**Hand-over: powered above-knee leg for a rehabilitation research centre**

The centre studies how people walk, climb stairs and sit down on a motor-driven leg. It writes its own control software and services its equipment with hand tools. It wants a self-contained right leg with a powered knee and a powered ankle, five a year.

**Wearer and loads**
- The drives serve a wearer of 85 kg. The structure carries 115 kg (1130 N) with a safety factor of two.
- Knee: 75 N m peak, bent 40 to 60 deg as on a stair. Ankle: 130 N m peak at push-off.
- Both joints reach 300 deg/s.
- Knee: straight to at least 105 deg. Ankle: at least 40 deg toe down and 15 deg toe up.
- 1.8 hours of walking on a charge. Their gait data give a mean draw of 66 W.

**Size and mass**
- 4.75 kg at most, with socket, adapters and stop button.
- Knee centre 525 mm above the floor without a shoe, within 5 mm, to match the other leg.
- From knee to ankle at most 120 mm wide, and at most 45 mm from the knee's middle plane toward the other leg.

**It must fit**
- the standard male pyramid, 30 mm tube adapters, and the socket pattern of four M6 on a 36 mm square
- a liner with a locking pin
- a right foot shell, size 28

**Signals and safety**
- The software needs both joint angles, the force in each drive, the moment at the socket, and the loads on heel and ball of the foot.
- A stop button in the wearer's hand cuts both drives.

It is used indoors and dry, with the wearer in a ceiling harness.

We mill, turn, grind, weld and cut sheet in house. Regular suppliers cast, mould, forge, print, wind springs, heat-treat, plate and make circuit boards.

---

**Where 130 N m comes from**

The mass limit rules out big motors, so I start from a 30 by 64 mm brushless motor of 200 W and 300 g. At 20 A it gives 20 × 21.5 mN m = 0.43 N m. The knee needs 75 N m, about 174 times that.

A reducer on the knee axle is the obvious way. At a tooth radius of 30 mm, though, its last stage carries 75 / 0.03 = 2.5 kN, and 64 mm of motor lying across the leg uses over half of the permitted width. I prefer a ball screw that pushes a crank: the motor lies along the shank, and the force works on about 65 mm. A 12 by 2 mm screw turns 0.43 N m into 2π × 0.43 / 0.002 × 0.9 = 1.22 kN. On the knee's 65 mm crank that is 79 N m at best. No gearbox is needed.

The lever changes with the angle. It is 37 mm with the knee straight, 64 to 65 mm from 40 to 60 deg, 51 mm at 90 deg and 30 mm at 120 deg. I place the pivots so that the long lever falls where stairs need it.

The ankle is harder. On a 66 mm crank 130 N m takes 1.97 kN, so the motor would draw 32 A, and the amplifiers I can fit stop at 20 A. A 107 mm crank would do it at 20 A, but at the screw's 438 mm/s it turns only 235 deg/s. So a spring helps the motor. From 5 deg toe down upward a collar on the push tube draws a sleeve against a coil spring of 38 N/mm, and the spring gives its force back at push-off. At 11 deg toe up it is pressed 19.5 mm and adds 740 N: (1216 + 740) × 0.0663 = 130 N m. Further toe-down the collar runs free in the sleeve. To hold the foot level in swing, the motor works against 17 N m of spring, within the 22 N m that it can give lastingly.

The spring is 4.6 mm silicon-chrome wire, 35 mm outside, and 5 mm short of solid at full toe-up. There it pushes 1140 N and sees about 1100 MPa. That is hard on any wire, so it is shot-peened and preset, and I treat it as a wearing part.

At that angle spring and motor together put 2.36 kN through the ankle drive's load cell. I choose 4.5 kN cells with M6 studs for both drives. Two pins beside each cell keep the motor's torque off it.

**A shank that is also the battery box**

66 W for 1.8 hours is 119 Wh. Eight lithium polymer cells of 4 Ah hold 29.6 × 4 = 118 Wh in a pack of 30 by 60 by 174 mm and 620 g. With a 30 mm tube as shank and the pack flat on its inner side, 15 + 30 mm reaches the 45 mm limit before there is any cover. I make the shank itself a hollow box, 36 mm deep and 63 mm wide, with the pack inside. The knee drive hangs in front, the ankle drive behind, and the electronics sit on the outer side, away from the other leg.

The frame is milled from 7075-T6 billet. A folded box could be as light, but the knee bores and both forks would be separate pieces to line up, and 7075 doesn't weld well. From billet, the pivot bores are reamed in line. The bay is 61 mm deep, so its corners have a 6.5 mm radius for a cutter of that reach. Its front and back walls are 2.5 mm thick, down to 1.2 mm where they are relieved for the drives, and the lid's three ribs tie them together. The lower shank is a separate piece on four M5 screws and two dowels.

**Joints and stops**

All pivots run in flanged, PTFE-lined bushes that need no oil. The ankle drive's see 2356 / 2 / (10 × 9) = 13 MPa. Side thrust goes to the flanges.

The stops bypass the drives' screws, so that a stumble into them doesn't load a ball screw or a load cell. When the knee is straight, the clevis on its crank pins lands on two rubber bumpers in the frame, with metal behind them. At 120 deg a lug in each cheek meets the frame's back. In the ankle member a ramp stops toe-down at 45 deg, and a tooth stops toe-up at 20 deg.

With the knee straight, 106 mm of its ball screw stands out below the nut carrier, and it spins. A closed nylon tube, screwed under the carrier, keeps fingers and trousers off it; a small hole in its floor lets the air in and out. The screw ends 4 mm past its nut at full bend. With 20 mm more, the tube would be longer too and rub on the lower shank near 50 deg; as it is, it passes with 3.5 mm to spare.

**Foot, sensors and socket**

The foot is two 7075 beams on a middle block, and they are also the load sensors. With 1130 N on the toe beam's tip, the weakest pair of holes sees at most 1130 × 54 / 467 = 131 MPa; with the hole edges I estimate 190 MPa. A plate across the knee's cheeks twists under the socket's moment, and gauges at 45 deg read it. A potentiometer sits on the end of each joint axle. The pyramid on the plate is 420 stainless steel at 34 HRC, because set screws would dent aluminium.

The socket, covers, clips and cable clamps are sintered nylon. At five a year no mould pays, and powder allows their hooded shapes. The motor housings, their caps and the spring's cage are turned. The two drives share motor, housing, cap, bearings, coupling and guard.

**Leads that have to flex**

The top of the knee drive rises 112 mm as the knee bends. Its five leads are clamped to the housing, hang in a loop of about seven lead diameters' radius, and are gripped again where they enter the electronics box. The foot's three cables are clamped under the cover's tail and by a clip on the lower shank, with slack over the ankle. The power switch and charge socket are sunk 6.5 mm into the battery lid, where the other leg can't brush them.

**Assembly and service**

Bushes and bumpers go into the frame, then lower shank, battery and lid. The thigh bracket is built on the moment plate and hung on the knee axle, and the finished foot on the ankle axle. Each drive is built on the bench and pinned in with four shoulder screws, so it also comes out whole. Hex keys, spanners and a pin punch take it apart. Potentiometers, tray, board and cover follow, then foot shell and socket. The battery lies behind six small screws, but its plug is on the board, so the electronics cover and the cable strap come off too. The spring's free length is checked at each service, and the spring is changed when it has set, or after a year of daily use.

**Against the brief**

- Knee torque: not yet shown. The sum gives 78 to 79 N m from 40 to 60 deg, but those 4% hang on the 0.9 I assume for the screw's efficiency. If a bench test falls short of 75 N m, the crank must be longer, at the cost of speed. The torque is only about 45 N m straight, 62 N m at 90 deg and 36 N m at 120 deg, so rising from a low chair gets less help.
- Ankle torque: open too. The sum just reaches 130 N m at 11 deg toe up, with nothing over for friction or a soft spring, so it goes on the same bench; 118 N m at 7 deg, and at most 80 N m, from the motor alone, below 5 deg toe down. A wearer who pushes off earlier gets less. I must ask the centre at which angle it needs the 130 N m; if earlier, or if the bench test falls short, spring and cage have to be redrawn.
- Speed: 385 and 375 deg/s without load, at the longest levers. To be tested under load, as must the ball screws at 13,100 rpm. Even 300 deg/s takes 10,200 rpm at the knee and slightly more at the ankle, and 12 × 10,200 = 122,000 is well above the 70,000 or so allowed for common ball nuts: a high-speed nut has to be found first.
- Range: met, 0 to 120 deg, and 45 deg down to 20 deg up.
- Running time: just missed. 118 / 66 = 1.79 hours, which only rounds to the target and leaves nothing in reserve. It needs cells of 4.5 Ah: 29.6 × 4.5 / 66 = 2.0 hours, for about 80 g and a bay an eighth wider, as the drives leave it no room to grow in length or depth. To be tested.
- Mass: missed. The main bought units weigh 2.45 kg, and with my estimate for the rest the leg comes to about 5.4 kg, some 14% over. Both axles and the lower shank are already hollowed. I ask the centre to choose: about 5.5 kg with the larger pack, or about 4.8 kg with the pack on a belt, which is still just over and no longer a self-contained leg.
- Knee height: met, 461 + 65 = 526 mm.
- Width: met, 108 mm, with 41 mm toward the other leg. The larger pack adds 60 / 8 = 7.5 mm and makes it up to 115 mm; at most 5.5 mm of that may go toward the other leg, where the lid lies at 39.5 mm.
- Structure at twice 1130 N: to be proof-tested. The toe beam then sees 380 of about 500 MPa; axles, ankle stops and socket still have to be calculated.
- Interfaces: met, with male pyramid, 30 mm adapter, four M6 on 36 mm, pin lock and right shell 28.
- Signals: met, with two potentiometers, two load cells, and gauges on moment plate, heel and toe beam.
- Stop button: it cuts both amplifiers. There is no brake, however, so without power the knee folds freely to its stop. I left the brake out for the mass, but the harness only catches a fall. Contacts that close when the stop is pressed or power fails must short the knee motor's windings, so that the knee yields slowly; how slowly, and whether the coupling holds when they close at full speed, has to be tested under a dummy load.

Two more weak spots are my own choice. The knee's ball screw is bare above its nut, so it must be kept clean. It also spins there within reach of fingers and trousers, and its nut closes on the bearing block as the knee straightens: it needs a bellows. Only 2.5 mm is then left between nut and block, so where the folds go has still to be worked out. The spring's endurance, by my estimate, ends at about 15 deg toe up, and a thicker wire would need a cage some 30 mm longer. Unless a cycling test shows a year's life up to 20 deg, the tooth must stop the ankle at 15 deg.

**A knee that can still drop its wearer**

The model that follows has no shorting contacts, no bellows over the knee's screw, no high-speed ball nuts, and still the 4 Ah pack. The first three hold up release to any wearer; the frame waits for the centre's choice of pack.

design.py (build123d, millimetres) builds the pieces and their assembly, and ends with product, the parts list, where each made piece names the folder of its shop programs. Its other words: bodies: what moves as one, the first standing still; joins: how the copies of a body hold; joints: a tree, each at 0 in the pose drawn; stops: copies that meet at the end of a range; loops: pins that close a linkage; couples: gears, screws, belts and cables; followers: pushed along until they touch; springs: their two ends; cables: drawn only; order: each copy with the way it comes from, and how far; show: about six seconds of the product at work; stands: false if it is held, hung or bolted down; mounted: what a wall, door or bench holds; carries: the load of its use; yearly: how many are made in a year; spec: the ratings, loads, sizes and flows of such a product; drives: what moves each axis; unit: two parts of one bought reducer or screw. Part 1 of 4:

FILE: design.py
"""Powered knee and ankle prosthesis, right leg: two slider-cranks, each driven by a brushless motor and a ball screw."""
import functools
import math

from build123d import *


# x is forward, y toward the other leg, z up. Shank and thigh pieces are measured from the knee axis, foot pieces from
# the ankle axis, and the pieces of a drive down its axis from its top pivot. A corner is (a, b) or (a, b, radius).

# ---- linkage and pose
KNEE_HEIGHT = 526.6
LEAN, FLEXION, TOE_UP = 3, 5, 3
KNEE_RANGE, ANKLE_RANGE = (0, 120), (-45, 20)
ANKLE = (20, -461)
KNEE_CRANK, NUT_PIVOT = (38, -53), (42, -230)
ANKLE_PIVOT, ANKLE_CRANK = (-43, -100), (-66, 8)

# ---- threads, holes and fits
PITCH = {2.5: 0.45, 3: 0.5, 4: 0.7, 5: 0.8, 6: 1, 8: 1.25}
CLEAR = {2.5: 2.9, 3: 3.4, 5: 5.5, 6: 6.6}
FINE = 1  # pitch of the large threads in the drives
DOWEL_PRESS, DOWEL_SLIP, RUN, LEAD_IN = 0.02, 0.02, 0.03, 0.3
# wrapped flanged bushes with a PTFE lining, which run dry (ISO 3547): bore, seat, flange and length
AXLE_D, AXLE_SEAT, AXLE_FLANGE, AXLE_BUSH_L = 10, 12, 18, 9
PIVOT_D, PIVOT_SEAT, PIVOT_FLANGE, PIVOT_BUSH_L = 8, 10, 15, 9.5
BUSH_FLANGE, SEAT_CHAMFER = 1, 1  # the chamfer clears the radius under the flange
LUG, END_PLAY = 8.5, 0.1  # every lug is this thick, with room for a bush's flange beside it
BUSH_GAP = BUSH_FLANGE + END_PLAY
KNEE_PIN, ANKLE_PIN, PIN_HEAD = (PIVOT_D, 12, 6, 6), (AXLE_D, 15, 8, 8.5), 2  # pivot screws: shoulder, head, thread and its length
PIN_SHOULDER = 10  # stock length: each head stands 0.4 off its lug, so that side thrust goes to the bushes' flanges
AXLE_HEAD, AXLE_FLAT, STUB_D, STUB_FLAT = (14, 2), 4.5, 4, 1.5
AXLE_BORE, KNEE_BORE_L, ANKLE_BORE_L = 5.5, 60, 38  # both axles are drilled hollow from their heads
AXLE_CAP = (14, 4)

# ---- frame
FRAME_X, FRAME_Y, FRAME_END = 18, 25, -276
BULGE_Y, BULGE_TOP, BULGE_R = 38, -52, 8
FORK_Y, LUG_R = 13.5, 9.5
FRONT_LUG, REAR_LUG = (-206, -266), -66  # where the lugs run out into the frame
ROOT_R, REAR_BLEND = 3, 12  # radii at the lugs' roots: along their flanks, and over the rear pair
BACK_RIB = [(-25.5, -131), (-22.5, -200), (-FRAME_X, -232)]  # leads the inner rear lug's moment down the open bay's wall to its sill
CORNER = 6.5
BAY_X, BAY_Z, BAY_FLOOR = 15.5, (-235, -60), -23  # battery bay
SUMP = (-8, BAY_X, -260.5, -220)  # the bay's lower end, for the pack's protection board and the slack of the lid's leads
SUMP_FLOOR, SWITCH_FLOOR, SIDE_TAP = -16, 19, 6
SUMP_WELL = (SUMP[0], -SUMP[0], *SUMP[2:])  # between the tapped holes the sump is as deep as the bay
NICHE_END, NICHE_FLOOR = -265, 27  # room for the lid's well
HEAD_POCKET, HEAD_WELL, LEAD_WAY, LEAD_WAY_END = (-14, 7.5, -44, -14), (-7, 7, -51, -30), (-7, 7, -66, -30), -1
LEAD_GROOVE = (-9.5, 4.5, -75, -55)  # in the bay's roof, out to its open side: the pack's main leads slide along it
HEAD_FORK, FORK_HOLE = -9, (-3, -8, 9)  # floor of the gap between the knee's two ears, and the moment cable's way through it
MOTOR_NOTCH = [(11.2, 15.5, -54), (16.2, 11, -63), (16.7, 9, -96)]  # floor, half width, lower end: room for the knee motor at full flexion
CAGE_NOTCH, NECK_NOTCH = [(-12, 17), (-10, 9)], [(-12, 17), (-6.5, 14)]  # floor, half width: room for the spring cage at full toe-down, in frame and extension
CAGE_NOTCH_Z, HOUSING_NOTCH = (-321, -236), (-16.7, 8, -170)
# extension stop: two horns on the frame hold rubber bumpers against the knee clevis, and take it metal on metal when these are squeezed by a third
HORN_Y, HORN_H, BUMPER, BUMPER_T, BUMPER_GIVE, BUMPER_R = 16.5, 18, (8, 12), 6, 2, 2.5
SEAM_Z, SEAM, SEAM_RUNS = -246.5, 0.4, [(-9, 9), (27, BULGE_Y)]  # the frame's foot is cut in one with it, and their joint engraved
SHANK_BOLTS = [(x, y) for x in (-7, 7) for y in (-20.5, 20.5)]
SHANK_TAP = 11.5  # depth of their threads
SHANK_DOWELS = [(0, y) for _, y in SHANK_BOLTS[:2]]
# lightening in the bolted joint: two holes in the frame's face; a slot in the extension's, and a hole on down its neck
SHANK_HOLES, SHANK_HOLE, FRAME_HOLE, NECK_HOLE = [(4, -8), (4, 8)], (14, 20), (14, 10), (13, 46)
LID_T, LID_RIB, LID_RIBS, LID_SCREW_Y = 1.5, (6, 5.5), (-55, -147.5, -243), 35.2
SWITCH_X, CHARGE_X, PANEL_Z = 6, -7.5, -253  # power switch and charge socket in the lid
WELL = (28, 13, 6.5)  # both are sunk in a well: the rocker stays 2.8 under the lid's face, where the other leg can't touch it
CHARGE_D, CHARGE_DEPTH = 8, 13
STRAP_SCREWS = [(-12.5, -50), (12.5, -50)]
EAR_X, EAR_R, EAR_T, EAR_Z = 22, 4, 7, (-91, -185)  # four ears on the frame carry the top and the middle of the electronics' tray
EAR_SCREWS, SILL_SCREWS = [(x, z) for z in EAR_Z for x in (-EAR_X, EAR_X)], [(-12, -246), (12, -246)]
TRAY_SCREWS = EAR_SCREWS + SILL_SCREWS
TAIL_SCREWS = [(-13, -265), (13, -265)]
# the pack: two stacks of four pouch cells end to end, their tabs meeting at its waist, and its protection board under them;
# of its 323 cm3, 620 g at 2.1 g/cm3 take 295, and the rest is left for wrap and swelling
BATTERY, WAIST, PROTECTION, LEAD_BOOT = (30, 60, 174), 7, (22.5, 23, 25.5), (7, 8, 3.4)
PROTECTION_Y, BOOT_Y = 7.5, 2  # where the lid's leads and the main leads leave it
PAD, LINER, END_LINER = (24, 70, 0.7), (52, 156, 0.5), (4.5, 22, 0.5)  # foam all round the pack; the pads on floor and lid are squeezed to the liners' thickness

# ---- shank extension
NECK_Y, NECK_X, NECK_R, BOLT_ROOM = 11, 15.5, 10, 16
BEVEL_END, SHOULDER, TAPER_TOP = -291, -301, -315
NECK_POCKET, NECK_WEB = [(-9.6, -327, 4.5), (13, -327, 4.5), (24, -442, 4.5), (11, -442, 4.5)], 2
# toe-up stop: a spur under the ankle's eye, as it stands against the ankle member's tooth
TOOTH_X, SPUR_END, SPUR_FRONT, SPUR_Y, STOP_R = -6, -16.5, (1, -17.3), 7.5, 4.5
FOOT_LEAD_D, CLIP_X, CLIP_Z, CLIP_W, CLIP_T, CLIP_SCREW = 2.8, (4, 19), -398, 6, 4.4, 16.2  # the foot's three cables are clamped to the web

# ---- thigh bracket, moment sensor and pyramid
CHEEK_IN, CHEEK_OUT, CHEEK_WEB = FRAME_Y + BUSH_GAP, 39, 29.5
CHEEK_STEP = CHEEK_IN + LUG
CHEEK = [(-15, 39), (26, 39), (47, -36), (17, -44), (-15, 27)]
CHEEK_POCKET = [(-10, 27, 3.5), (23.6, 27, 3.5), (40.2, -32.5, 3.5), (19.6, -38.5, 3.5), (9.5, -16, 3.5), (10, 5, 6), (-4, 13.5, 3.5)]
CHEEK_HOLES = [(18.5, 19.5, 11), (-1, 22, 7), (7, 15, 7), (19.5, -1, 15), (26.5, -21, 18)]
LOBE_R, CRANK_R = 16, 10
STOP_LUG, STOP_LUG_TOP = (-27, -17), 35.5  # flexion stop: where a lug inside each cheek lands on the frame's back
PLATE_T, PLATE_SCREWS, PLATE_SCREW_Y, PLATE_NOTCH = 1.6, (15, 55), 33, (48, 7)
SENSOR_X, SENSOR_Z = (-15, 29), (39, 45)
SENSOR_SCREWS = [(x, y) for x in (-10.5, 22) for y in (-34.5, 34.5)]
SENSOR_DOWELS, SENSOR_DOWEL = [(x, y) for x in (-3, 15) for y in (-30.5, 30.5)], (3, 12)  # they set the cheeks' gap and put their bores in line
RIDGE, RIDGE_R, RIDGE_PLAY = (28, 34, 48), 10, 0.1  # the ridge is so much narrower, on each side, than the pyramid's groove
PYRAMID_SCREWS, PYRAMID_TAP = [(x, y) for x in (-8, 8) for y in (-8, 8)], (8.5, 10)  # depth of thread and drill
GAUGE_RECESS, GAUGE_PAIR = (-8, 13, 16.5, 25.5, 1.5), 3.6
# the gauges' cover passes in front of the pyramid's screws, where two screws in the plate's rigid middle clamp the cable under it
MOMENT_COVER, MOMENT_BRIDGE, MOMENT_SCREWS = (-9.5, 25, 14, 25.8, 2), (16.3, 9, 3.5), [(19.3, -5.5), (19.3, 5.5)]
MOMENT_LEAD_D, SPLICE_X, WIRE_WAY = 2, (21.7, 24), 0.8
PYRAMID_X, DOME_D, DOME_R = 2.5, 36, 25
DOME_Z, ROOT_Z, PYRAMID_TOP = 47, 61, 71
ROOT, PYRAMID_D, FACE_LEAN = 11.6, 22, 14  # standard prosthetic male pyramid
NECK_FLOOR, NECK_FILLET = 60, 2.5  # the root's radius is sunk into the dome, under the set screws' tips
GAUGE = (6, 3, 0.4)

# ---- the wearer's adapters and socket
TUBE_D, RECEIVER_D, RECEIVER_Z, ADAPTER_MID = 30, 36, (57.5, 77), 96.5  # standard 30 mm prosthetic tube
SET_SCREW_Z = 66
SOCKET_SQUARE, SOCKET_PLATE = 36, 54  # standard four-hole pattern, M6
SOCKET_BOLTS = [(x * SOCKET_SQUARE / 2, y * SOCKET_SQUARE / 2) for x in (-1, 1) for y in (-1, 1)]
SPACER_Z, SOCKET_Z, LOCK_D = (143, 156), 165, 28
SOCKET = [(27, 165), (41, 177), (53, 195), (62, 220), (67, 260), (72, 310), (76, 380)]  # radius, height
SOCKET_WALL, BRIM, SEAT_W, SEAT_DEPTH = 3, (350, 15), 20, 25  # the brim's height and slope, and its seat for the ischium
BOSS_D, SOCKET_FLOOR, BOWL = 21, 176, [(43, 189), (51.5, 202)]  # the floor is 11 thick, and the wall thins from 6 in the bowl
ANCHOR_D, ANCHOR_Z, SLEEVE_OD, BOND = 66, (179, 181), 12, 0.2  # metal backing plate: its dish at funnel and rim, its four sleeves, and the glue line round it
PIN_WAY, PIN_FUNNEL, PIN_BORE = 12, 20, 8  # for the liner's locking pin, 32 long
VALVE, VALVE_SLOPE, VALVE_D = (51.5, 189), 34, 10

# ---- drives
CLEVIS_R, FLANGE_Z, FLANGE_X, FLANGE_Y = 8, (-10.5, -7.5), 17, FORK_Y - BUSH_GAP
TORQUE_PINS, GUARD_SCREWS = [(-12.3, 0), (12.3, 0)], [(13.5, -8), (13.5, 8)]
CELL_D, CELL_THREAD, CELL_STUD, CAP_TOP = 19, 6, 6, -19.5
COLLAR_D, HOUSING_D, SLEEVE_D = 39, 36, 32
HOUSING_TOP, SPIGOT_END, COLLAR_END, HOUSING_STEP, HOUSING_END = -22.5, -25.5, -31, -98, -139
CAP_CIRCLE, MOTOR_CIRCLE = 34.6, 19
MOTOR_D, MOTOR_L, MOTOR_FACE, MOTOR_PILOT, MOTOR_SHAFT = 30, 64, -95, 12, 5
MOTOR_ROOM, COUPLING_ROOM = 30.2, 25
HOUSING_SLOTS, SLOT_W, LEAD_SLOT = [(-88, -48), (-127, -102)], 10, (-38, -26)
# the knee drive's five leads are clamped to its housing under their slot: place round it and height, width, half angles of groove, screws and ends
CLAMP_AT, CLAMP_Z, CLAMP_W, CLAMP_ANGLES, CLAMP_T, CLAMP_GAP = 285, -43, 7, (16, 29, 39), (2.4, 3.8), 1.5
COUPLING_D, COUPLING_Z = 19, (-124, -102)
RETAINER_Z, BEARING, BEARING_SPLIT = (-133, -130), (8, 22, 7), 15.3
BEARING_END = RETAINER_Z[0] - 2 * BEARING[2]
BLOCK_THREAD, BLOCK_D, BLOCK_END, BLOCK_LIP = 28, 30, -150, 16
BLOCK_DRAW = 0.8  # the block stands so far off retainer and housing, and tightens only on the outer rings: a matched pair is up to 0.5 narrow (ISO 492)
BLOCK_TOP, BLOCK_SHOULDER = RETAINER_Z[0] - BLOCK_DRAW, HOUSING_END - BLOCK_DRAW
NOTCH_W, NOTCH_DEPTH, NOTCH_R = 4, 7, 13
SPANNER_CIRCLE, SPANNER_HOLE = 29, (3.2, 4)  # for a pin spanner
SCREW_D, SCREW_LEAD, SCREW_TIP, KNEE_SCREW_END, ANKLE_SCREW_END = 12, 2, 6, -289, -254
NUT_D, NUT_L, NUT_THREAD, NUT_NOSE = 20, 12, 18, 8  # standard 12 x 2 ball nut with an M18 x 1 nose
CARRIER_X, CARRIER_Z, CARRIER_THREAD, CARRIER_BORE = 11.5, (-6, 12.5), NUT_NOSE + 1.6, SCREW_D + 1
# tube round the knee screw's free end: outside, bore, lower end and floor, measured from the nut's pivot; its floor stays 3 clear of the screw's end when the knee is straight
SCREW_TUBE, SCREW_TUBE_FLANGE, SCREW_TUBE_VENT, SCREW_TUBE_SCREWS = (16.4, 14, -116.5, 1.5), 2, 3, [(-8.5, -8.5), (8.5, 8.5)]
GUARD_X, GUARD_Y, GUARD_Z, GUARD_WALL = (10, 31), 23, (-34, 16), 2
GUARD_LIPS, GUARD_LIP = [(3, 9), (-27, -21)], 0.8
CAGE_THREAD, CAGE_TOP, CAGE_SEAT = 37, -146.5, -152
SPRING_D, SPRING_WIRE, SPRING_COILS, SPRING_FREE, SPRING_ENGAGES = 35, 4.6, 4.25, 63.5, -5
PULL_FLANGE, PULL_D, PULL_BORE = 2, 25.2, 23.2
SPRING_SEATED = SPRING_FREE - 1  # its preload holds the pull-down up
CAGE_FLOOR = CAGE_SEAT - PULL_FLANGE - SPRING_SEATED
CAGE_END, CAGE_SLOT, CAGE_SLOT_W = CAGE_FLOOR - 2, (-206, -160), 8
COUPLER_Z, COUPLER_D, COUPLER_HEAD, COUPLER_COLLAR = (11, 143), 20, (21.4, 15), (23, 4)  # measured up from the crank pin
COUPLER_SLOTS, COUPLER_SLOT_W = [(24, 48), (58, 94), (104, 126)], 7
EYE_D, EYE_X, EYE_END, EYE_SHANK, EYE_THREAD = 26, 9, -9, 10, 15

# ---- foot
MEMBER_IN, MEMBER_R, MEMBER_BASE = NECK_Y + BUSH_GAP, 10, (-24, -16)
MEMBER_OUT = MEMBER_IN + LUG
MEMBER_X = (-48.5, 5)
MEMBER_POCKET, MEMBER_POCKET_DEPTH = [(-47, 11.5, 3.5), (-53, -1, 3.5), (-43, -14, 3.5), (-15, -14, 3.5), (-15.5, 7.5, 3.5)], 5
MEMBER_FEET, MEMBER_FOOT, FOOT_SCREW_Y, MEMBER_DIMPLE = [(-29, -19), (-3, 5)], (28, 2.5), 24.7, (-54.5, -1.5)
REAR_BOLTS, FRONT_BOLTS = ([(x, y) for y in (-7, 7)] for x in (-42, -12))  # the front pair goes in from below
BOLT_WELL, FRONT_TAP = (9.5, -32.5), 9
# the block between the member's plates: its tooth stops toe-up, and its ramp takes the neck's back at full toe-down
TOOTH_Z, STOP_BLOCK_X, STOP_BLOCK_TOP = (-18.5, -10), (-21, -11), 1
ANKLE_CAP, ANKLE_CAP_CIRCLE, ANKLE_CAP_ANGLES = (31, 11), 23.6, (153, 207, 261)
ANKLE_CAP_WELL = (5.5, 3)  # counterbore for an M2.5 cap screw, DIN 974-1
FIXTURE_BOTTOM, KEEL = -38, (15, 17, -42.5)  # the keel under the toe beam's screws: rear end, half width and bottom
FIXTURE = [(35, 22, 3), (20, 28, 9), (-1, 28, 9), (-9, 22, 7), (-17, 28, 9), (-38, 28, 9), (-48.5, 23, 2)]  # one side
TOE_ROOT, TOE_SLOPE, TOE = (6, -26), 15, (120, 48, 10)
TOE_HOLES = [(108 - 14 * k, y) for k in range(5) for y in (-12.5, 12.5)]
TOE_PAD, TOE_PAD_Y, TOE_PAD_T = (8, 55, 69), 19.5, 4  # thickens the root, under the cover: start, and both ends of its ramp
TOE_SCREWS, TOE_COVER_SCREWS, TOE_PAD_SCREW = [(23, -11), (23, 11)], [(73, -4), (73, 4)], (29, 0)
TOE_SIDE_HOLES, TOE_SIDE_HOLE, TOE_TIP_SLOT, TOE_COVER_TAP = (10, 19), (3.5, 4), (1.5, 3), 5
TOE_GROOVE = (62, 96, 40, 13, 3, 6.5)  # ends of the cutter's run, its diameter, the web's half width, floor, roof
HEEL_ROOT, HEEL_SLOPE, HEEL, HEEL_LIP = (-22, -28.5), 18, (62, 40, 7), (6, 2.5)
HEEL_SCREWS, HEEL_COVER_SCREWS = [(11, -12.5), (11, 12.5)], [(52, -5), (52, 5)]
TOE_GAUGE_X, HEEL_GAUGE_X, GAUGE_Y = 37, 36, 10
TOE_LEAD, HEEL_LEAD = (12, -15), (35, 12)  # where the cables enter the gauge covers
SOLE, RIM, HEEL_CATCH = -57, 18, (-77, -42.5)  # the shell's ledge snaps over the heel
# foot shell: x, outer and inner side, sole, top, fullness
SHELL = [(-92, -9, 9, -52, -22, 2.2), (-89, -19, 19, -59, -4, 2.6), (-82, -27, 27, -63, 20, 3), (-70, -33, 33, -65, 42, 3.4), (-50, -36, 36, -65, 55, 3.6),
         (-25, -38, 37, -64, 56, 3.6), (0, -39, 38, -63, 43, 3.6), (22, -40, 38, -63, 22, 3.3), (42, -41, 38, -63, 6, 3), (66, -43, 40, -64, -8, 2.8),
         (94, -45, 44, -65, -20, 2.8), (120, -45, 47, -65, -29, 2.8), (140, -41, 47, -64, -35, 2.8), (153, -30, 44, -62, -40, 2.6), (160, -10, 38, -58, -45, 2.2)]
TOES = [(32, 12, 186), (13, 8.5, 183), (-2.5, 8, 177), (-17, 7.5, 169), (-31, 7.5, 158)]  # place across, radius, tip

# ---- electronics
COVER_X, COVER_FACE_X, COVER_FACE, COVER_WALL = 49, 37, -67, 2
COVER_TOP, COVER_CROWN, COVER_KNEE, COVER_END, TAIL_END = -84, -94, -229, -257, -316
COVER_SKIRT, COVER_LEDGE, TAIL_Y, TAIL_WAY = -36, -46, -30, (5.5, -28.4)
SLITS, SLIT_W, SLIT_L, FLANK_SLIT, FLANK_PANEL = [-117 - 25 * k for k in range(4)], 2.5, 53, (-57, -39), 0.5
COVER_SCREWS = [(-41, -90), (41, -90), (-30, -234), (30, -234)]
LAMP = (-17, -53)
TRAY_T, BOARD_Y, COMB_X, COMB_Y = 1.5, -30.5, 35, -43
TRAY_RIB, TRAY_BAR, TRAY_SEAT = (6, 3.7), -95.5, 3  # width and height of its ribs, lower edge of the bar under the cover's upper bosses, thickness under its screws
BOARD, BOARD_MID = (90, 130, 1.6), -161
BOARD_SCREWS = [(x, y) for y in (57, -8, -58) for x in (-41, 41)]
AMPLIFIER, AMPLIFIER_LIFT, AMPLIFIER_POSTS, AMPLIFIER_ROWS = (63.5, 50.8, 16.8), 11, [(-22, -21.5), (22, 21.5)], 29
AMPLIFIERS = [(13, 0), (-38.5, 180)]  # knee and ankle: place along the board, turn
BATTERY_PLUG, MOTOR_PLUGS, POWER_PLUG_L = (0, 55), [(27, 55), (-27, 55)], 20
POWER_PINS = [(x, BATTERY_PLUG[1] - 7.5) for x in (2.5, -2.5, *[x + 3.5 * k for x, _ in MOTOR_PLUGS for k in (-1, 0, 1)])]
# signal connectors: place and ways; those at the board's ends open outward, the others upward
SIGNAL_PLUGS = {"knee drive": (22, 41.7, 9), "ankle drive": (-22, 41.7, 9), "moment": (-9, 41.7, 4), "knee angle": (9, 41.7, 3), "lamp": (-13, 52, 2),
                "stop": (13, 61, 5), "foot": (0, -61, 11)}
END_PLUGS, PLUG_HEIGHT = {"stop": 180, "foot": 0}, 7.3
POT, POT_ROTOR = (13, 4), 8
HOLDER_Y, HOLDER_R, HOLDER_SCREW, HOLDER_ARCH = (-45.5, -40), 14, (0, 15), (-2, -20, 9)
HOLDER_FOOT = [(-17, -30, 2), (8, -30, 2), (16, -47), (16, -68, 2), (-17, -68, 2)]
FOOT_Y, STRAP_Y, STRAP_W = -27.5, (-35, -32.5), 8
# leads under the strap: place and diameter; its rib squeezes each by GRIP
STRAPPED, GRIP, RIB_W = {"moment": (-7.4, 2), "plus": (-4.2, 3), "minus": (-0.8, 3), "knee angle": (2.6, 2), "stop": (6.2, 3)}, 0.4, 3
WINDOW_X, WINDOW_Y, GROMMET_T, GROMMET_SLIT = (14.5, 33), (COMB_Y + 3, BOARD_Y), 3, 1.5  # the comb's ways for the drives' leads
LEAD_Y = sum(WINDOW_Y) / 2
STOP_BUTTON = (105, -95, 235)  # in the wearer's hand

# ---- standard snap-in rocker switch
ROCKER_SWITCH_L = 15  # rim length, in front of the panel
ROCKER_SWITCH_W = 10.5  # rim width
ROCKER_SWITCH_RIM = 1.5  # rim thickness
ROCKER_SWITCH_CUT_L = 13.5  # cut-out length
ROCKER_SWITCH_CUT_W = 8.5  # cut-out width
ROCKER_SWITCH_PANEL_MIN = 0.8  # thinnest panel
ROCKER_SWITCH_PANEL_MAX = 2  # thickest panel
ROCKER_SWITCH_DEPTH = 10.5  # body depth behind the panel's front, without the tabs
ROCKER_SWITCH_TILT = 11  # tilt of the rocker to either side
ROCKER_SWITCH_TAB_W = 2.8  # width of the push-on tabs
ROCKER_SWITCH_TAB_L = 6  # length of the tabs
ROCKER_SWITCH_TABS = [[0, 0], [5, 0]]  # tabs' places, x and y
SWITCH_CUT = (ROCKER_SWITCH_CUT_L, ROCKER_SWITCH_CUT_W, 0.5)


# ---- the linkage as it stands
def turned_by(point, degrees):
    """A point of the side view, turned so that what is below swings forward."""
    c, s = math.cos(math.radians(degrees)), math.sin(math.radians(degrees))
    return point[0] * c - point[1] * s, point[0] * s + point[1] * c


def knee_pins(flexion):
    return turned_by(KNEE_CRANK, flexion), NUT_PIVOT


def ankle_pins(toe_up):
    x, z = turned_by(ANKLE_CRANK, toe_up)
    return ANKLE_PIVOT, (ANKLE[0] + x, ANKLE[1] + z)


def knee_length(flexion):
    return math.dist(*knee_pins(flexion))


def ankle_length(toe_up):
    return math.dist(*ankle_pins(toe_up))


def hanging(top, bottom):
    return Pos(top[0], 0, top[1]) * Rot(0, math.degrees(math.atan2(top[0] - bottom[0], top[1] - bottom[1])), 0)


SHANK = Pos(0, 0, KNEE_HEIGHT) * Rot(0, LEAN, 0)
THIGH = SHANK * Rot(0, -FLEXION, 0)
FOOT = SHANK * Pos(ANKLE[0], 0, ANKLE[1]) * Rot(0, -TOE_UP, 0)
KNEE_DRIVE = SHANK * hanging(*knee_pins(FLEXION))
ANKLE_DRIVE = SHANK * hanging(*ankle_pins(TOE_UP)) * Rot(0, 0, 180)
CARRIER = KNEE_DRIVE * Pos(0, 0, -knee_length(FLEXION))
ROD_EYE = ANKLE_DRIVE * Pos(0, 0, -ankle_length(TOE_UP))
TOE_SEAT = Pos(TOE_ROOT[0], 0, TOE_ROOT[1]) * Rot(0, TOE_SLOPE, 0)
HEEL_SEAT = Pos(HEEL_ROOT[0], 0, HEEL_ROOT[1]) * Rot(0, 0, 180) * Rot(0, HEEL_SLOPE, 0)
PLATE_L = math.dist(CHEEK[1], CHEEK[2])
PLATE_SEAT = Plane((CHEEK[1][0], 0, CHEEK[1][1]), x_dir=(CHEEK[2][0] - CHEEK[1][0], 0, CHEEK[2][1] - CHEEK[1][1]),
                   z_dir=(CHEEK[1][1] - CHEEK[2][1], 0, CHEEK[2][0] - CHEEK[1][0])).location
ON_BOARD = SHANK * Plane((0, BOARD_Y, BOARD_MID), x_dir=(1, 0, 0), z_dir=(0, -1, 0)).location
SPRING_PRESSED = ankle_length(TOE_UP) - ankle_length(SPRING_ENGAGES)
SPRING_FITTED = SPRING_SEATED - SPRING_PRESSED
PULL_LIP = round(COUPLER_Z[1] - COUPLER_COLLAR[1] - ankle_length(SPRING_ENGAGES), 2)  # the collar meets it as the spring engages
LID_FACE = BULGE_Y + LID_T
PANEL_Y = LID_FACE - WELL[2]
PACK_TOP, PACK_END = ((sum(BAY_Z) + hand * BATTERY[2]) / 2 for hand in (1, -1))
HORN_X = KNEE_CRANK[0] - CLEVIS_R - BUMPER_GIVE
BUMPER_X = KNEE_CRANK[0] - CLEVIS_R - BUMPER_T
TOE_TOP = TOE[2] + TOE_PAD_T
TOE_COVER_SEATS = [*[(x, y, 0) for x, y in TOE_COVER_SCREWS], (*TOE_PAD_SCREW, TOE_PAD_T)]
VALVE_SEAT = Pos(VALVE[0], 0, VALVE[1]) * Rot(0, 90 + VALVE_SLOPE, 0)
DOME_CENTRE = ROOT_Z - math.sqrt(DOME_R**2 - (PYRAMID_D / 2) ** 2)
DOME_RIM = DOME_CENTRE + math.sqrt(DOME_R**2 - (DOME_D / 2) ** 2)


# ---- turned sections, as (diameter, z) from the top down; a third number chamfers that corner
def axle_section(half, stub_end):
    return [(AXLE_HEAD[0], half + AXLE_HEAD[1], LEAD_IN), (AXLE_HEAD[0], half), (AXLE_D - RUN, half), (AXLE_D - RUN, -half, 0.5), (STUB_D - RUN, -half),
            (STUB_D - RUN, stub_end, LEAD_IN)], []


def block_head():
    """The threaded end that screws into a motor housing, with its relief."""
    relief = BLOCK_THREAD - 1.5
    return [(BLOCK_THREAD, BLOCK_TOP, 0.6), (BLOCK_THREAD, BLOCK_SHOULDER + 2), (relief, BLOCK_SHOULDER + 2), (relief, BLOCK_SHOULDER)]


BEARING_SEAT = [(BEARING[1], BLOCK_TOP, 0.5), (BEARING[1], BEARING_END), (BLOCK_LIP, BEARING_END)]
KNEE_AXLE = axle_section(CHEEK_STEP, HOLDER_Y[0])
ANKLE_AXLE = axle_section(MEMBER_OUT + 2 * END_PLAY, -MEMBER_OUT - 7)
KNEE_FLATS, ANKLE_FLATS, FLAT_W = [-CHEEK_IN - LUG / 2, CHEEK_IN + LUG / 2], [0], 6
HOUSING_CAP = [(COLLAR_D, CAP_TOP, 0.5), (COLLAR_D, HOUSING_TOP), (MOTOR_ROOM - 0.05, HOUSING_TOP), (MOTOR_ROOM - 0.05, SPIGOT_END, 0.5)], []
HOUSING = ([(COLLAR_D, HOUSING_TOP, LEAD_IN), (COLLAR_D, COLLAR_END), (HOUSING_D, COLLAR_END - 1.5), (HOUSING_D, HOUSING_STEP, 0.8), (SLEEVE_D, HOUSING_STEP),
            (SLEEVE_D, HOUSING_END, LEAD_IN)],
           [(MOTOR_ROOM, HOUSING_TOP, LEAD_IN), (MOTOR_ROOM, MOTOR_FACE), (MOTOR_PILOT, MOTOR_FACE), (MOTOR_PILOT, HOUSING_STEP), (COUPLING_ROOM, HOUSING_STEP),
            (COUPLING_ROOM, RETAINER_Z[1]), (BLOCK_THREAD - FINE, RETAINER_Z[1]), (BLOCK_THREAD - FINE, RETAINER_Z[1] - 1.8), (BLOCK_THREAD, RETAINER_Z[1] - 1.8),
            (BLOCK_THREAD, HOUSING_END)])
RETAINER = [(26.8, RETAINER_Z[1], LEAD_IN), (26.8, RETAINER_Z[0])], [(COUPLING_D, RETAINER_Z[1]), (COUPLING_D, RETAINER_Z[0])]
BEARING_BLOCK = [*block_head(), (BLOCK_D, BLOCK_SHOULDER), (BLOCK_D, BLOCK_END, 0.5)], [*BEARING_SEAT, (BLOCK_LIP, BLOCK_END, LEAD_IN)]
CAGE_COLLAR = ([*block_head(), (COLLAR_D, BLOCK_SHOULDER, 0.5), (COLLAR_D, CAGE_TOP), (CAGE_THREAD - 1.5, CAGE_TOP), (CAGE_THREAD - 1.5, CAGE_TOP - 2),
                (CAGE_THREAD, CAGE_TOP - 2), (CAGE_THREAD, CAGE_SEAT, 0.6)],
               [*BEARING_SEAT, (BLOCK_LIP, CAGE_SEAT, LEAD_IN)])
CAGE = ([(COLLAR_D, CAGE_TOP), (COLLAR_D, CAGE_END, 1.5)],
        [(CAGE_THREAD, CAGE_TOP), (CAGE_THREAD, CAGE_SEAT - 0.5), (CAGE_THREAD - FINE, CAGE_SEAT - 0.5), (CAGE_THREAD - FINE, CAGE_FLOOR),
         (PULL_D + 0.6, CAGE_FLOOR), (PULL_D + 0.6, CAGE_END, LEAD_IN)])
PULL_DOWN = ([(SPRING_D, CAGE_SEAT, LEAD_IN), (SPRING_D, CAGE_SEAT - PULL_FLANGE), (PULL_D, CAGE_SEAT - PULL_FLANGE), (PULL_D, PULL_LIP - 2.5, 0.6)],
             [(PULL_BORE, CAGE_SEAT, 0.5), (PULL_BORE, PULL_LIP), (COUPLER_HEAD[0] + 0.2, PULL_LIP), (COUPLER_HEAD[0] + 0.2, PULL_LIP - 2.5)])
NUT_CORE, TUBE_BORE, NUT_THREAD_END = NUT_THREAD - FINE, EYE_THREAD - FINE, COUPLER_Z[1] - NUT_NOSE - 2
COUPLER = ([(COUPLER_COLLAR[0], COUPLER_Z[1], LEAD_IN), (COUPLER_COLLAR[0], COUPLER_Z[1] - COUPLER_COLLAR[1]), (COUPLER_HEAD[0], COUPLER_Z[1] - COUPLER_COLLAR[1]),
            (COUPLER_HEAD[0], COUPLER_Z[1] - COUPLER_HEAD[1] + 2), (COUPLER_D, COUPLER_Z[1] - COUPLER_HEAD[1]), (COUPLER_D, COUPLER_Z[0], LEAD_IN)],
           [(NUT_THREAD, COUPLER_Z[1]), (NUT_THREAD, NUT_THREAD_END), (NUT_CORE, NUT_THREAD_END), (NUT_CORE, NUT_THREAD_END - 2), (TUBE_BORE, NUT_THREAD_END - 2),
            (TUBE_BORE, COUPLER_Z[0] + EYE_SHANK + 2), (EYE_THREAD, COUPLER_Z[0] + EYE_SHANK + 2), (EYE_THREAD, COUPLER_Z[0])])
EYE = [(EYE_THREAD, COUPLER_Z[0] + EYE_SHANK, 0.6), (EYE_THREAD, COUPLER_Z[0] + 2), (EYE_THREAD - 1.5, COUPLER_Z[0] + 2), (EYE_THREAD - 1.5, COUPLER_Z[0]),
       (EYE_D, COUPLER_Z[0], 3), (EYE_D, EYE_END, 5)], []
ANCHOR = ([(ANCHOR_D, ANCHOR_Z[1], LEAD_IN), (ANCHOR_D, SOCKET_FLOOR)],
          [(ANCHOR_D - 4, ANCHOR_Z[1]), (PIN_FUNNEL, ANCHOR_Z[0]), (PIN_WAY, SOCKET_FLOOR + 0.5), (PIN_WAY, SOCKET_FLOOR)])
SPACER = [(10, SPACER_Z[1], LEAD_IN), (10, SPACER_Z[0], LEAD_IN)], [(CLEAR[6], SPACER_Z[1]), (CLEAR[6], SPACER_Z[0])]


# ---- sketches and features
X, Y, Z = Vector(1, 0, 0), Vector(0, 1, 0), Vector(0, 0, 1)
STANDING = (Align.CENTER, Align.CENTER, Align.MIN)
HUNG = (Align.CENTER, Align.CENTER, Align.MAX)
CUT, KEEP = Mode.SUBTRACT, Mode.INTERSECT


def rectangle(a0, a1, b0, b1, r=0):
    return [(a, b, r) if r else (a, b) for a, b in ((a0, b0), (a1, b0), (a1, b1), (a0, b1))]


def both_sides(half):
    """An outline from its one side, mirrored about the first axis."""
    return [*half, *[(c[0], -c[1], *c[2:]) for c in half[::-1]]]


def tangent(point, centre, r, hand):
    """Where a line from the point touches the circle, on the left (1) or right (-1) as seen from the circle's centre."""
    angle = math.atan2(point[1] - centre[1], point[0] - centre[0]) + hand * math.acos(r / math.dist(point, centre))
    return centre[0] + r * math.cos(angle), centre[1] + r * math.sin(angle)


def nose(start, centre, r, end):
    """Corners that lead clockwise from start round a circle to end."""
    return [tangent(start, centre, r, -1), centre, tangent(end, centre, r, 1)]


def outline(plane, corners, circles=(), blends=(), inset=0):
    """A sketch of a polygon and circles (a, b, r), with its corners and the blends (a, b, r) rounded."""
    with BuildSketch(plane) as sketch:
        if corners:
            Polygon(*[c[:2] for c in corners], align=None)
        for a, b, r in circles:
            with Locations((a, b)):
                Circle(r)
        for a, b, r in [*(c for c in corners if len(c) > 2), *blends]:
            fillet(sketch.vertices().sort_by_distance((a, b, 0))[0], r)
        if inset:
            offset(amount=-inset)
    return sketch.sketch


def across(corners, y0, y1, mode=Mode.ADD, **more):
    """Extrudes a side view (x, z) from y0 to y1."""
    extrude(outline(Plane.XZ.offset(-y0), corners, **more), abs(y1 - y0), dir=Y * (y1 - y0), mode=mode)


def upright(corners, z0, z1, mode=Mode.ADD, seat=Location(), **more):
    """Extrudes a plan (x, y) from z0 to z1, on a sloping seat if one is given."""
    plane = Plane(seat).offset(z0)
    extrude(outline(plane, corners, **more), abs(z1 - z0), dir=plane.z_dir * (z1 - z0), mode=mode)


def lengthwise(corners, x0, x1, mode=Mode.ADD, **more):
    """Extrudes a front view (y, z) from x0 to x1."""
    extrude(outline(Plane.YZ.offset(x0), corners, **more), abs(x1 - x0), dir=X * (x1 - x0), mode=mode)


def chamfered(points, z0, z1, inner):
    """One side of a turned section with its chamfers worked in."""
    ring = [(100 if inner else 0, z0), *points, (100 if inner else 0, z1)]
    out = []
    for before, here, after in zip(ring, ring[1:], ring[2:]):
        for other in (before, after) if len(here) > 2 else ():
            run = math.hypot((other[0] - here[0]) / 2, other[1] - here[1])
            out.append((here[0] + (other[0] - here[0]) * here[2] / run, here[1] + (other[1] - here[1]) * here[2] / run))
        out += [] if len(here) > 2 else [here]
    return out


def sides(section):
    top, bottom = section[0][0][1], section[0][-1][1]
    return chamfered(section[0], top, bottom, False), chamfered(section[1], top, bottom, True) or [(0, top), (0, bottom)]


def turn(section, mode=Mode.ADD):
    """Revolves a turned section about z."""
    outside, inside = sides(section)
    revolve(outline(Plane.XZ, [(d / 2, z) for d, z in outside + inside[::-1]]), Axis.Z, mode=mode)


def post(at, way, d, length, mode=Mode.ADD):
    with Locations(Plane(at, z_dir=way)):
        Cylinder(d / 2, length, align=STANDING, mode=mode)


def bore(at, way, d, depth, mouth=0):
    """A hole from a face inward; mouth is the diameter of its 90 degree countersink or lead-in."""
    post(at, way, d, depth, CUT)
    if mouth:
        with Locations(Plane(at, z_dir=way)):
            Cone(mouth / 2, d / 2, (mouth - d) / 2, align=STANDING, mode=CUT)


def tapped(at, way, size, depth, pitch=None):
    """A blind thread, with its tap drill two pitches deeper."""
    pitch = pitch or PITCH[size]
    bore(at, way, size, depth)
    bore(at, way, round(size - pitch, 1) if size > 2.5 else size - pitch, depth + 2 * pitch)


def slot(angle, z0, z1, width, r0, r1):
    """A slot through a tube's wall."""
    way = Vector(math.cos(math.radians(angle)), math.sin(math.radians(angle)), 0)
    with BuildSketch(Plane(way * r0 + Z * (z0 + z1) / 2, x_dir=Z, z_dir=way)) as sketch:
        SlotOverall(z1 - z0, width)
    extrude(sketch.sketch, r1 - r0, mode=CUT)


def ring(d, count, start=0):
    return [(d / 2 * math.cos(math.radians(start + 360 * k / count)), d / 2 * math.sin(math.radians(start + 360 * k / count))) for k in range(count)]


def bush_seats(x, z, y0, y1, d):
    """Two reamed seats in line, from y0 to y1 on each side, chamfered at y0 for the bush's flange."""
    for hand in (-1, 1):
        bore((x, hand * y0, z), Y * hand * (y1 - y0), d, abs(y1 - y0), d + 2 * SEAT_CHAMFER)


def spot(place, point):
    return (place * Pos(*point)).position


def heading(place, way):
    return spot(place, way) - place.position


# ---- shank
def lug(side, pivot, wall, hand):
    """One lug of a fork, on the wall at x = wall. The flanks that stand over the open bay run into the wall with a radius; the outermost lies on the bay's floor."""
    y0, y1, tip = hand * FORK_Y, hand * (FORK_Y + LUG), 4 * wall
    with BuildPart(mode=Mode.PRIVATE) as part:
        across(side, y0 - hand * ROOT_R, y1 + ROOT_R * (hand > 0), circles=[(*pivot, LUG_R)])
        for y, way in [(y0, -hand)] + [(y1, hand)] * (hand > 0):
            upright([(wall, y, ROOT_R), (tip, y), (tip, y + 3 * way * ROOT_R), (wall, y + 3 * way * ROOT_R)], FRAME_END, 0, CUT)
    return part.part


def make_frame():
    """Hollow centre of the shank: knee head, battery bay, a fork for each drive, and the horns of the extension stop."""
    with BuildPart() as part:
        across(rectangle(-FRAME_X, FRAME_X, FRAME_END, 0), -FRAME_Y, FRAME_Y, circles=[(0, 0, FRAME_X)])
        lengthwise([(FRAME_Y, FRAME_END), (BULGE_Y, FRAME_END, BULGE_R), (BULGE_Y, BULGE_TOP), (FRAME_Y, BULGE_TOP)], -FRAME_X, FRAME_X)
        upper, lower = (FRAME_X, FRONT_LUG[0]), (FRAME_X, FRONT_LUG[1])
        front = [(0, upper[1] + 12), (FRAME_X, upper[1] + 12), (*upper, CORNER), *nose(upper, NUT_PIVOT, LUG_R, lower), (*lower, CORNER), (FRAME_X, FRAME_END), (0, FRAME_END)]
        upper, chin = (-FRAME_X, REAR_LUG), ANKLE_PIVOT[1] - LUG_R
        for hand, lower in ((-1, [(-FRAME_X, chin - 12), (-FRAME_X, chin)]), (1, [*BACK_RIB[::-1], (BACK_RIB[0][0], chin)])):
            rear = [(0, lower[0][1]), *lower[:-1], (*lower[-1], CORNER), *nose(lower[-1], ANKLE_PIVOT, LUG_R, upper), (*upper, REAR_BLEND), (-FRAME_X, upper[1] + 12), (0, upper[1] + 12)]
            add(lug(rear, ANKLE_PIVOT, -FRAME_X, hand))
            add(lug(front, NUT_PIVOT, FRAME_X, hand))
        bush_seats(*NUT_PIVOT, FORK_Y, FORK_Y + LUG, PIVOT_SEAT)
        bush_seats(*ANKLE_PIVOT, FORK_Y, FORK_Y + LUG, AXLE_SEAT)
        for x, z in EAR_SCREWS:
            wall, tip = math.copysign(FRAME_X, x), x + math.copysign(EAR_R, x)
            half = [(0, EAR_R + 8), (wall, EAR_R + 8), (wall, EAR_R, CORNER), (tip, EAR_R, 1)]
            across([(c[0], z + c[1], *c[2:]) for c in both_sides(half)], -FRAME_Y, EAR_T - FRAME_Y)
        for y0, y1 in SEAM_RUNS:
            across([(FRAME_X, SEAM_Z + SEAM), (FRAME_X - SEAM, SEAM_Z), (FRAME_X, SEAM_Z - SEAM)], y0, y1, CUT)
            for y in (y0, y1):
                with Locations(Plane((FRAME_X, y, SEAM_Z), z_dir=-X)):
                    Cone(SEAM, 0, SEAM, align=STANDING, mode=CUT)
        low, high = KNEE_CRANK[1] - HORN_H / 2, KNEE_CRANK[1] + HORN_H / 2
        horn = [(0, low - 8), (FRAME_X, low - 8), (FRAME_X, low, CORNER), (HORN_X, low), (HORN_X, high), (FRAME_X, high, CORNER), (FRAME_X, high + 8), (0, high + 8)]
        for hand in (-1, 1):
            across(horn, hand * HORN_Y, hand * FRAME_Y)
            across(rectangle(BUMPER_X, KNEE_CRANK[0], KNEE_CRANK[1] - BUMPER[1] / 2, KNEE_CRANK[1] + BUMPER[1] / 2, BUMPER_R), hand * (FRAME_Y - BUMPER_T), hand * FRAME_Y, CUT)
        for pocket, floor in (((-BAY_X, BAY_X, *BAY_Z), BAY_FLOOR), (LEAD_GROOVE, LEAD_WAY_END), (SUMP, SUMP_FLOOR), (SUMP_WELL, BAY_FLOOR),
                              ((-BAY_X, BAY_X, SUMP[2], BAY_Z[1]), SWITCH_FLOOR), ((-BAY_X, BAY_X, NICHE_END, BAY_Z[1]), NICHE_FLOOR),
                              ((-BAY_X, BAY_X, BAY_Z[0], BULGE_TOP + 2 * CORNER), BULGE_Y - LID_RIB[1] - 0.2)):
            across(rectangle(*pocket, CORNER), floor, BULGE_Y, CUT)
        for pocket, end in ((HEAD_POCKET, FRAME_Y - 3), (HEAD_WELL, FRAME_Y - 3), (LEAD_WAY, LEAD_WAY_END)):
            across(rectangle(*pocket, CORNER), -FRAME_Y, end, CUT)
        for floor, half, end in MOTOR_NOTCH:
            lengthwise(rectangle(-half, half, end, 40, CORNER), floor, FRAME_X, CUT)
        lengthwise(rectangle(-MOTOR_NOTCH[0][1], MOTOR_NOTCH[0][1], HEAD_FORK, 40, CORNER), -FRAME_X, FRAME_X, CUT)
        bore((*FORK_HOLE[:2], 0), -Z, FORK_HOLE[2], 2 - HEAD_POCKET[3])
        for floor, half in CAGE_NOTCH:
            lengthwise(rectangle(-half, half, *CAGE_NOTCH_Z, 4.5), -FRAME_X, floor, CUT)
        floor, half, top = HOUSING_NOTCH
        lengthwise(rectangle(-half, half, CAGE_NOTCH_Z[0], top, 4.5), -FRAME_X, floor, CUT)
        bush_seats(0, 0, FRAME_Y, 0, AXLE_SEAT)
        for hand in (-1, 1):
            for z in LID_RIBS:
                bore((hand * FRAME_X, LID_SCREW_Y, z), X * -hand, CLEAR[2.5], FRAME_X - BAY_X)
        for x, z in STRAP_SCREWS + SILL_SCREWS + TAIL_SCREWS:
            tapped((x, -FRAME_Y, z), Y, 3, SIDE_TAP)
        for x, z in EAR_SCREWS:
            tapped((x, -FRAME_Y, z), Y, 3, EAR_T)
        for x, y in SHANK_BOLTS:
            tapped((x, y, FRAME_END), Z, 5, SHANK_TAP)
        for x, y in SHANK_DOWELS:
            bore((x, y, FRAME_END), Z, 4 - DOWEL_PRESS, 7)
            bore((x, y, FRAME_END), Z, 3.8, 7.5)
        for x, y in SHANK_HOLES:
            bore((x, y, FRAME_END), Z, *FRAME_HOLE)
    return part.part

def make_knee_bumper():
    """90 Shore A; its hollow lies on the knee clevis, whose pivot is the origin, when the leg is straight."""
    with BuildPart() as part:
        back, half = -CLEVIS_R - BUMPER_T, BUMPER[1] / 2
        upright([(back, -half, BUMPER_R), (back + BUMPER[0], -half), (back + BUMPER[0], half), (back, half, BUMPER_R)], 0, BUMPER_T)
        bore((0, 0, 0), Z, 2 * CLEVIS_R, BUMPER_T)
    return part.part


def make_battery_lid():
    """Closes the bay on the inner side; its three ribs tie the bay's walls, by screws through the frame's front and back. The power switch and the charge socket are sunk in its well."""
    with BuildPart() as part:
        across(rectangle(-FRAME_X, FRAME_X, FRAME_END + BULGE_R, BULGE_TOP, 2), BULGE_Y, LID_FACE)
        half, end = BAY_X - 0.05, NICHE_END + 0.2
        for z in LID_RIBS[:2]:
            across(rectangle(-half, half, z - LID_RIB[0] / 2, z + LID_RIB[0] / 2), BULGE_Y - LID_RIB[1], BULGE_Y)
        top = LID_RIBS[2] + LID_RIB[0] / 2
        across([(-half, top), (-half, end, CORNER), (half, end, CORNER), (half, top)], PANEL_Y - LID_T, BULGE_Y)
        across(rectangle(-WELL[0] / 2, WELL[0] / 2, PANEL_Z - WELL[1] / 2, PANEL_Z + WELL[1] / 2, 2.5), PANEL_Y, LID_FACE, CUT)
        for z in LID_RIBS:
            for hand in (-1, 1):
                tapped((hand * half, LID_SCREW_Y, z), X * -hand, 2.5, 6.2)
        length, width, r = SWITCH_CUT
        across(rectangle(SWITCH_X - length / 2, SWITCH_X + length / 2, PANEL_Z - width / 2, PANEL_Z + width / 2, r), PANEL_Y - LID_T, PANEL_Y, CUT)
        bore((CHARGE_X, PANEL_Y, PANEL_Z), -Y, CHARGE_D + 0.2, LID_T)
    return part.part


def make_battery_pad():
    with BuildPart() as part:
        Box(*PAD, align=STANDING)
    return part.part


def make_battery_liner():
    with BuildPart() as part:
        Box(*LINER, align=STANDING)
    return part.part


def make_end_liner():
    with BuildPart() as part:
        Box(*END_LINER, align=STANDING)
    return part.part


NECK_FRONT, NECK_REAR = (NECK_X, TAPER_TOP), (-NECK_X, TAPER_TOP)


def at_toe_up(point):
    """Where a point of the foot lies on the shank at full toe-up."""
    x, z = turned_by(point, ANKLE_RANGE[1])
    return ANKLE[0] + x, ANKLE[1] + z


def make_shank_extension():
    """Exchangeable lower shank: a bolted head and a pocketed neck that leans forward to the ankle."""
    with BuildPart() as part:
        across([(-FRAME_X, FRAME_END), (FRAME_X, FRAME_END), (FRAME_X, FRAME_END - 3), (NECK_X, BEVEL_END, 20), (*NECK_FRONT, 20), *nose(NECK_FRONT, ANKLE, LUG_R, NECK_REAR),
                NECK_REAR, (-NECK_X, BEVEL_END, 20), (-FRAME_X, FRAME_END - 3)], -FRAME_Y, FRAME_Y, circles=[(*ANKLE, LUG_R)])
        spur = [(TOOTH_X, 0), (TOOTH_X, SPUR_END), SPUR_FRONT, tangent(SPUR_FRONT, (0, 0), LUG_R, 1)]
        root = at_toe_up((TOOTH_X, -math.sqrt(LUG_R**2 - TOOTH_X**2)))
        across([at_toe_up(point) for point in spur], -SPUR_Y, SPUR_Y, circles=[(*ANKLE, LUG_R)], blends=[(*root, STOP_R)])
        for hand in (-1, 1):
            lengthwise([(hand * NECK_Y, SHOULDER, NECK_R), (hand * 30, SHOULDER), (hand * 30, -480), (hand * NECK_Y, -480)], -30, 40, CUT)
            lengthwise(rectangle(hand * BOLT_ROOM, hand * 30, TAPER_TOP, SHOULDER), -30, 40, CUT)
            across(NECK_POCKET, hand * NECK_WEB, hand * NECK_Y, CUT)
        for floor, half in NECK_NOTCH:
            lengthwise(rectangle(-half, half, *CAGE_NOTCH_Z, 4.5), -FRAME_X, floor, CUT)
        for hand in (-1, 1):
            bore((ANKLE[0], hand * NECK_Y, ANKLE[1]), Y * -hand, AXLE_D, NECK_Y, AXLE_D + 2 * LEAD_IN)
        bore((ANKLE[0] + LUG_R, 0, ANKLE[1]), -X, 4, LUG_R)
        bore((CLIP_SCREW, -NECK_WEB, CLIP_Z), Y, 2.5, 2 * NECK_WEB)
        for points, d, depth in ((SHANK_BOLTS, CLEAR[5], FRAME_END - SHOULDER), (SHANK_DOWELS, 4.1, 7)):
            for x, y in points:
                bore((x, y, FRAME_END), -Z, d, depth)
        (x, y0), (_, y1), (d, depth) = *SHANK_HOLES, SHANK_HOLE
        upright(rectangle(x - d / 2, x + d / 2, y0, y1), FRAME_END, FRAME_END - depth, CUT, circles=[(x, y0, d / 2), (x, y1, d / 2)])
        bore((x, 0, FRAME_END), -Z, *NECK_HOLE)
    return part.part


def make_foot_cable_clip():
    """Squeezes the foot's three cables against the extension's web, so that the ankle's motion ends here."""
    with BuildPart() as part:
        z0, z1 = CLIP_Z - CLIP_W / 2, CLIP_Z + CLIP_W / 2
        across(rectangle(*CLIP_X, z0, z1, 0.5), -NECK_WEB, -NECK_WEB - CLIP_T)
        upright(rectangle(CLIP_X[0] + 1, CLIP_X[0] + 1 + 3 * FOOT_LEAD_D, -NECK_WEB - FOOT_LEAD_D + GRIP, 0), z0, z1, CUT)
        bore((CLIP_SCREW, -NECK_WEB, CLIP_Z), -Y, CLEAR[2.5], CLIP_T)
    return part.part


# ---- thigh bracket
def make_inner_cheek():
    """Side plate of the thigh bracket: it is the knee's crank, and its lug is the flexion stop."""
    with BuildPart() as part:
        front, rear = CHEEK[2], CHEEK[3]
        across([*CHEEK[:3], *nose(front, KNEE_CRANK, CRANK_R, rear), *CHEEK[3:]], CHEEK_IN, CHEEK_STEP, circles=[(*KNEE_CRANK, CRANK_R), (0, 0, LOBE_R)],
               blends=[(-9, 13, 4.5), (4, -15, 4.5)])
        across(CHEEK, CHEEK_STEP, CHEEK_OUT)
        outer, inner = (turned_by((-FRAME_X, z), -KNEE_RANGE[1]) for z in STOP_LUG)
        across([outer, inner, (inner[0] + 6, STOP_LUG_TOP, 2), (outer[0], STOP_LUG_TOP, 2)], HORN_Y, CHEEK_IN)
        bore((0, CHEEK_STEP, 0), Y, AXLE_HEAD[0] + 1, CHEEK_OUT - CHEEK_STEP)
        across(CHEEK_POCKET, CHEEK_WEB, CHEEK_OUT, CUT)
        for x, z, d in CHEEK_HOLES:
            bore((x, CHEEK_IN, z), Y, d, CHEEK_WEB - CHEEK_IN)
        bore((0, CHEEK_IN, 0), Y, AXLE_D, LUG, AXLE_D + 2 * LEAD_IN)
        bore((KNEE_CRANK[0], CHEEK_IN, KNEE_CRANK[1]), Y, PIVOT_SEAT, LUG, PIVOT_SEAT + 2 * SEAT_CHAMFER)
        bore((-LOBE_R, KNEE_FLATS[1], 0), X, 4, LOBE_R)
        for x, y in SENSOR_SCREWS[1::2]:
            tapped((x, y, SENSOR_Z[0]), -Z, 5, 7.5)
        d, length = SENSOR_DOWEL
        for x, y in SENSOR_DOWELS[1::2]:
            bore((x, y, SENSOR_Z[0]), -Z, d - DOWEL_PRESS, length / 2 + 1)
            bore((x, y, SENSOR_Z[0]), -Z, d - 0.2, length / 2 + 1.5)
        for along in PLATE_SCREWS:
            bore(spot(PLATE_SEAT, (along, PLATE_SCREW_Y, 0)), heading(PLATE_SEAT, -Z), 3, 8)
    return part.part


def make_outer_cheek():
    with BuildPart() as part:
        add(mirror(make_inner_cheek(), Plane.XZ, mode=Mode.PRIVATE))
    return part.part


def make_front_plate():
    with BuildPart() as part:
        half, depth = PLATE_NOTCH[0] / 2, PLATE_NOTCH[1]
        upright(both_sides([(1, CHEEK_OUT, 1), (PLATE_L, CHEEK_OUT, 2), (PLATE_L, half, 2), (PLATE_L - depth, half, 4)]), 0, PLATE_T)
        with Locations([(along, y, PLATE_T) for along in PLATE_SCREWS for y in (-PLATE_SCREW_Y, PLATE_SCREW_Y)]):
            Hole(CLEAR[3] / 2)
    return part.part


def make_moment_sensor():
    """A plate that spans the cheeks; the socket's moment twists it through the ridge, and gauges at 45 degrees under it read the shear."""
    with BuildPart() as part:
        upright(rectangle(*SENSOR_X, -CHEEK_OUT, CHEEK_OUT, 1.5), *SENSOR_Z)
        half = RIDGE[0] / 2 - RIDGE_PLAY
        upright(rectangle(PYRAMID_X - half, PYRAMID_X + half, -RIDGE[1] / 2, RIDGE[1] / 2, RIDGE_R), SENSOR_Z[1], RIDGE[2])
        x0, x1, y0, y1, depth = GAUGE_RECESS
        for hand in (-1, 1):
            upright(rectangle(x0, x1, hand * y0, hand * y1, 3.5), SENSOR_Z[0], SENSOR_Z[0] + depth, CUT)
        with Locations([(x, y, SENSOR_Z[1]) for x, y in SENSOR_SCREWS]):
            Hole(CLEAR[5] / 2)
        with Locations([(x, y, SENSOR_Z[1]) for x, y in SENSOR_DOWELS]):
            Hole((SENSOR_DOWEL[0] + DOWEL_SLIP) / 2)
        with Locations([(PYRAMID_X + x, y, RIDGE[2]) for x, y in PYRAMID_SCREWS]):
            Hole(CLEAR[6] / 2)
        with Locations([(x, y, SENSOR_Z[1]) for x, y in MOMENT_SCREWS]):
            Hole(2.5 / 2)
    return part.part


def make_moment_cover():
    """Closes both gauge recesses. The gauges' fine wires lie in its channels, and its bridge squeezes the cable against the sensor, so that the knee's motion ends there."""
    with BuildPart() as part:
        (x0, x1, y0, y1, thick), (back, half, deep), top = MOMENT_COVER, MOMENT_BRIDGE, SENSOR_Z[0]
        upright(both_sides([(x1, y1, 2), (x0, y1, 2), (x0, y0, 2), (back, y0, 2)]), top - thick, top)
        upright(rectangle(back, x1, -half, half), top - deep, top)
        middle, r = sum(GAUGE_RECESS[2:4]) / 2, MOMENT_LEAD_D / 2 + 0.1
        upright(both_sides([(SPLICE_X[1], middle + r), (GAUGE_RECESS[1] - 2, middle + r), (GAUGE_RECESS[1] - 2, middle - r), (SPLICE_X[0], middle - r)]), top - WIRE_WAY, top, CUT)
        upright(rectangle(*SPLICE_X, -3, 3), top - MOMENT_LEAD_D - GRIP, top, CUT)
        upright(rectangle(back, SPLICE_X[0], -r, r), top - MOMENT_LEAD_D + GRIP, top, CUT)
        for x, y in MOMENT_SCREWS:
            bore((x, y, top), -Z, CLEAR[2.5], deep)
    return part.part


def dome_and_pyramid(base):
    """The standard male pyramid on its dome."""
    with BuildSketch(Plane.XZ) as sketch:
        with BuildLine():
            RadiusArc((DOME_D / 2, DOME_RIM), (PYRAMID_D / 2, ROOT_Z), -DOME_R)
            Polyline((PYRAMID_D / 2, ROOT_Z), (PYRAMID_D / 2, PYRAMID_TOP - 1.5), (PYRAMID_D / 2 - 1.5, PYRAMID_TOP), (0, PYRAMID_TOP), (0, base), (DOME_D / 2, base), (DOME_D / 2, DOME_RIM))
        make_face()
    revolve(sketch.sketch, Axis.Z)
    foot, top = (ROOT / 2 + (z - ROOT_Z) * math.tan(math.radians(FACE_LEAN)) for z in (NECK_FLOOR, PYRAMID_TOP))
    for hand in (-1, 1):
        flank = [(hand * foot, NECK_FLOOR, NECK_FILLET), (hand * DOME_D, NECK_FLOOR), (hand * DOME_D, PYRAMID_TOP), (hand * top, PYRAMID_TOP)]
        across(flank, -DOME_D, DOME_D, CUT)
        lengthwise(flank, -DOME_D, DOME_D, CUT)


def make_pyramid():
    """Its groove's floor sits on the sensor's ridge, whose flanks guide it; four screws of 8 kN each keep it shut to 130 N m."""
    with BuildPart() as part:
        dome_and_pyramid(DOME_Z)
        upright(rectangle(-RIDGE[0] / 2, RIDGE[0] / 2, -DOME_D, DOME_D), DOME_Z, RIDGE[2], CUT)
        for x, y in PYRAMID_SCREWS:
            bore((x, y, RIDGE[2]), Z, 6, PYRAMID_TAP[0])
            bore((x, y, RIDGE[2]), Z, 6 - PITCH[6], PYRAMID_TAP[1])
    return part.part
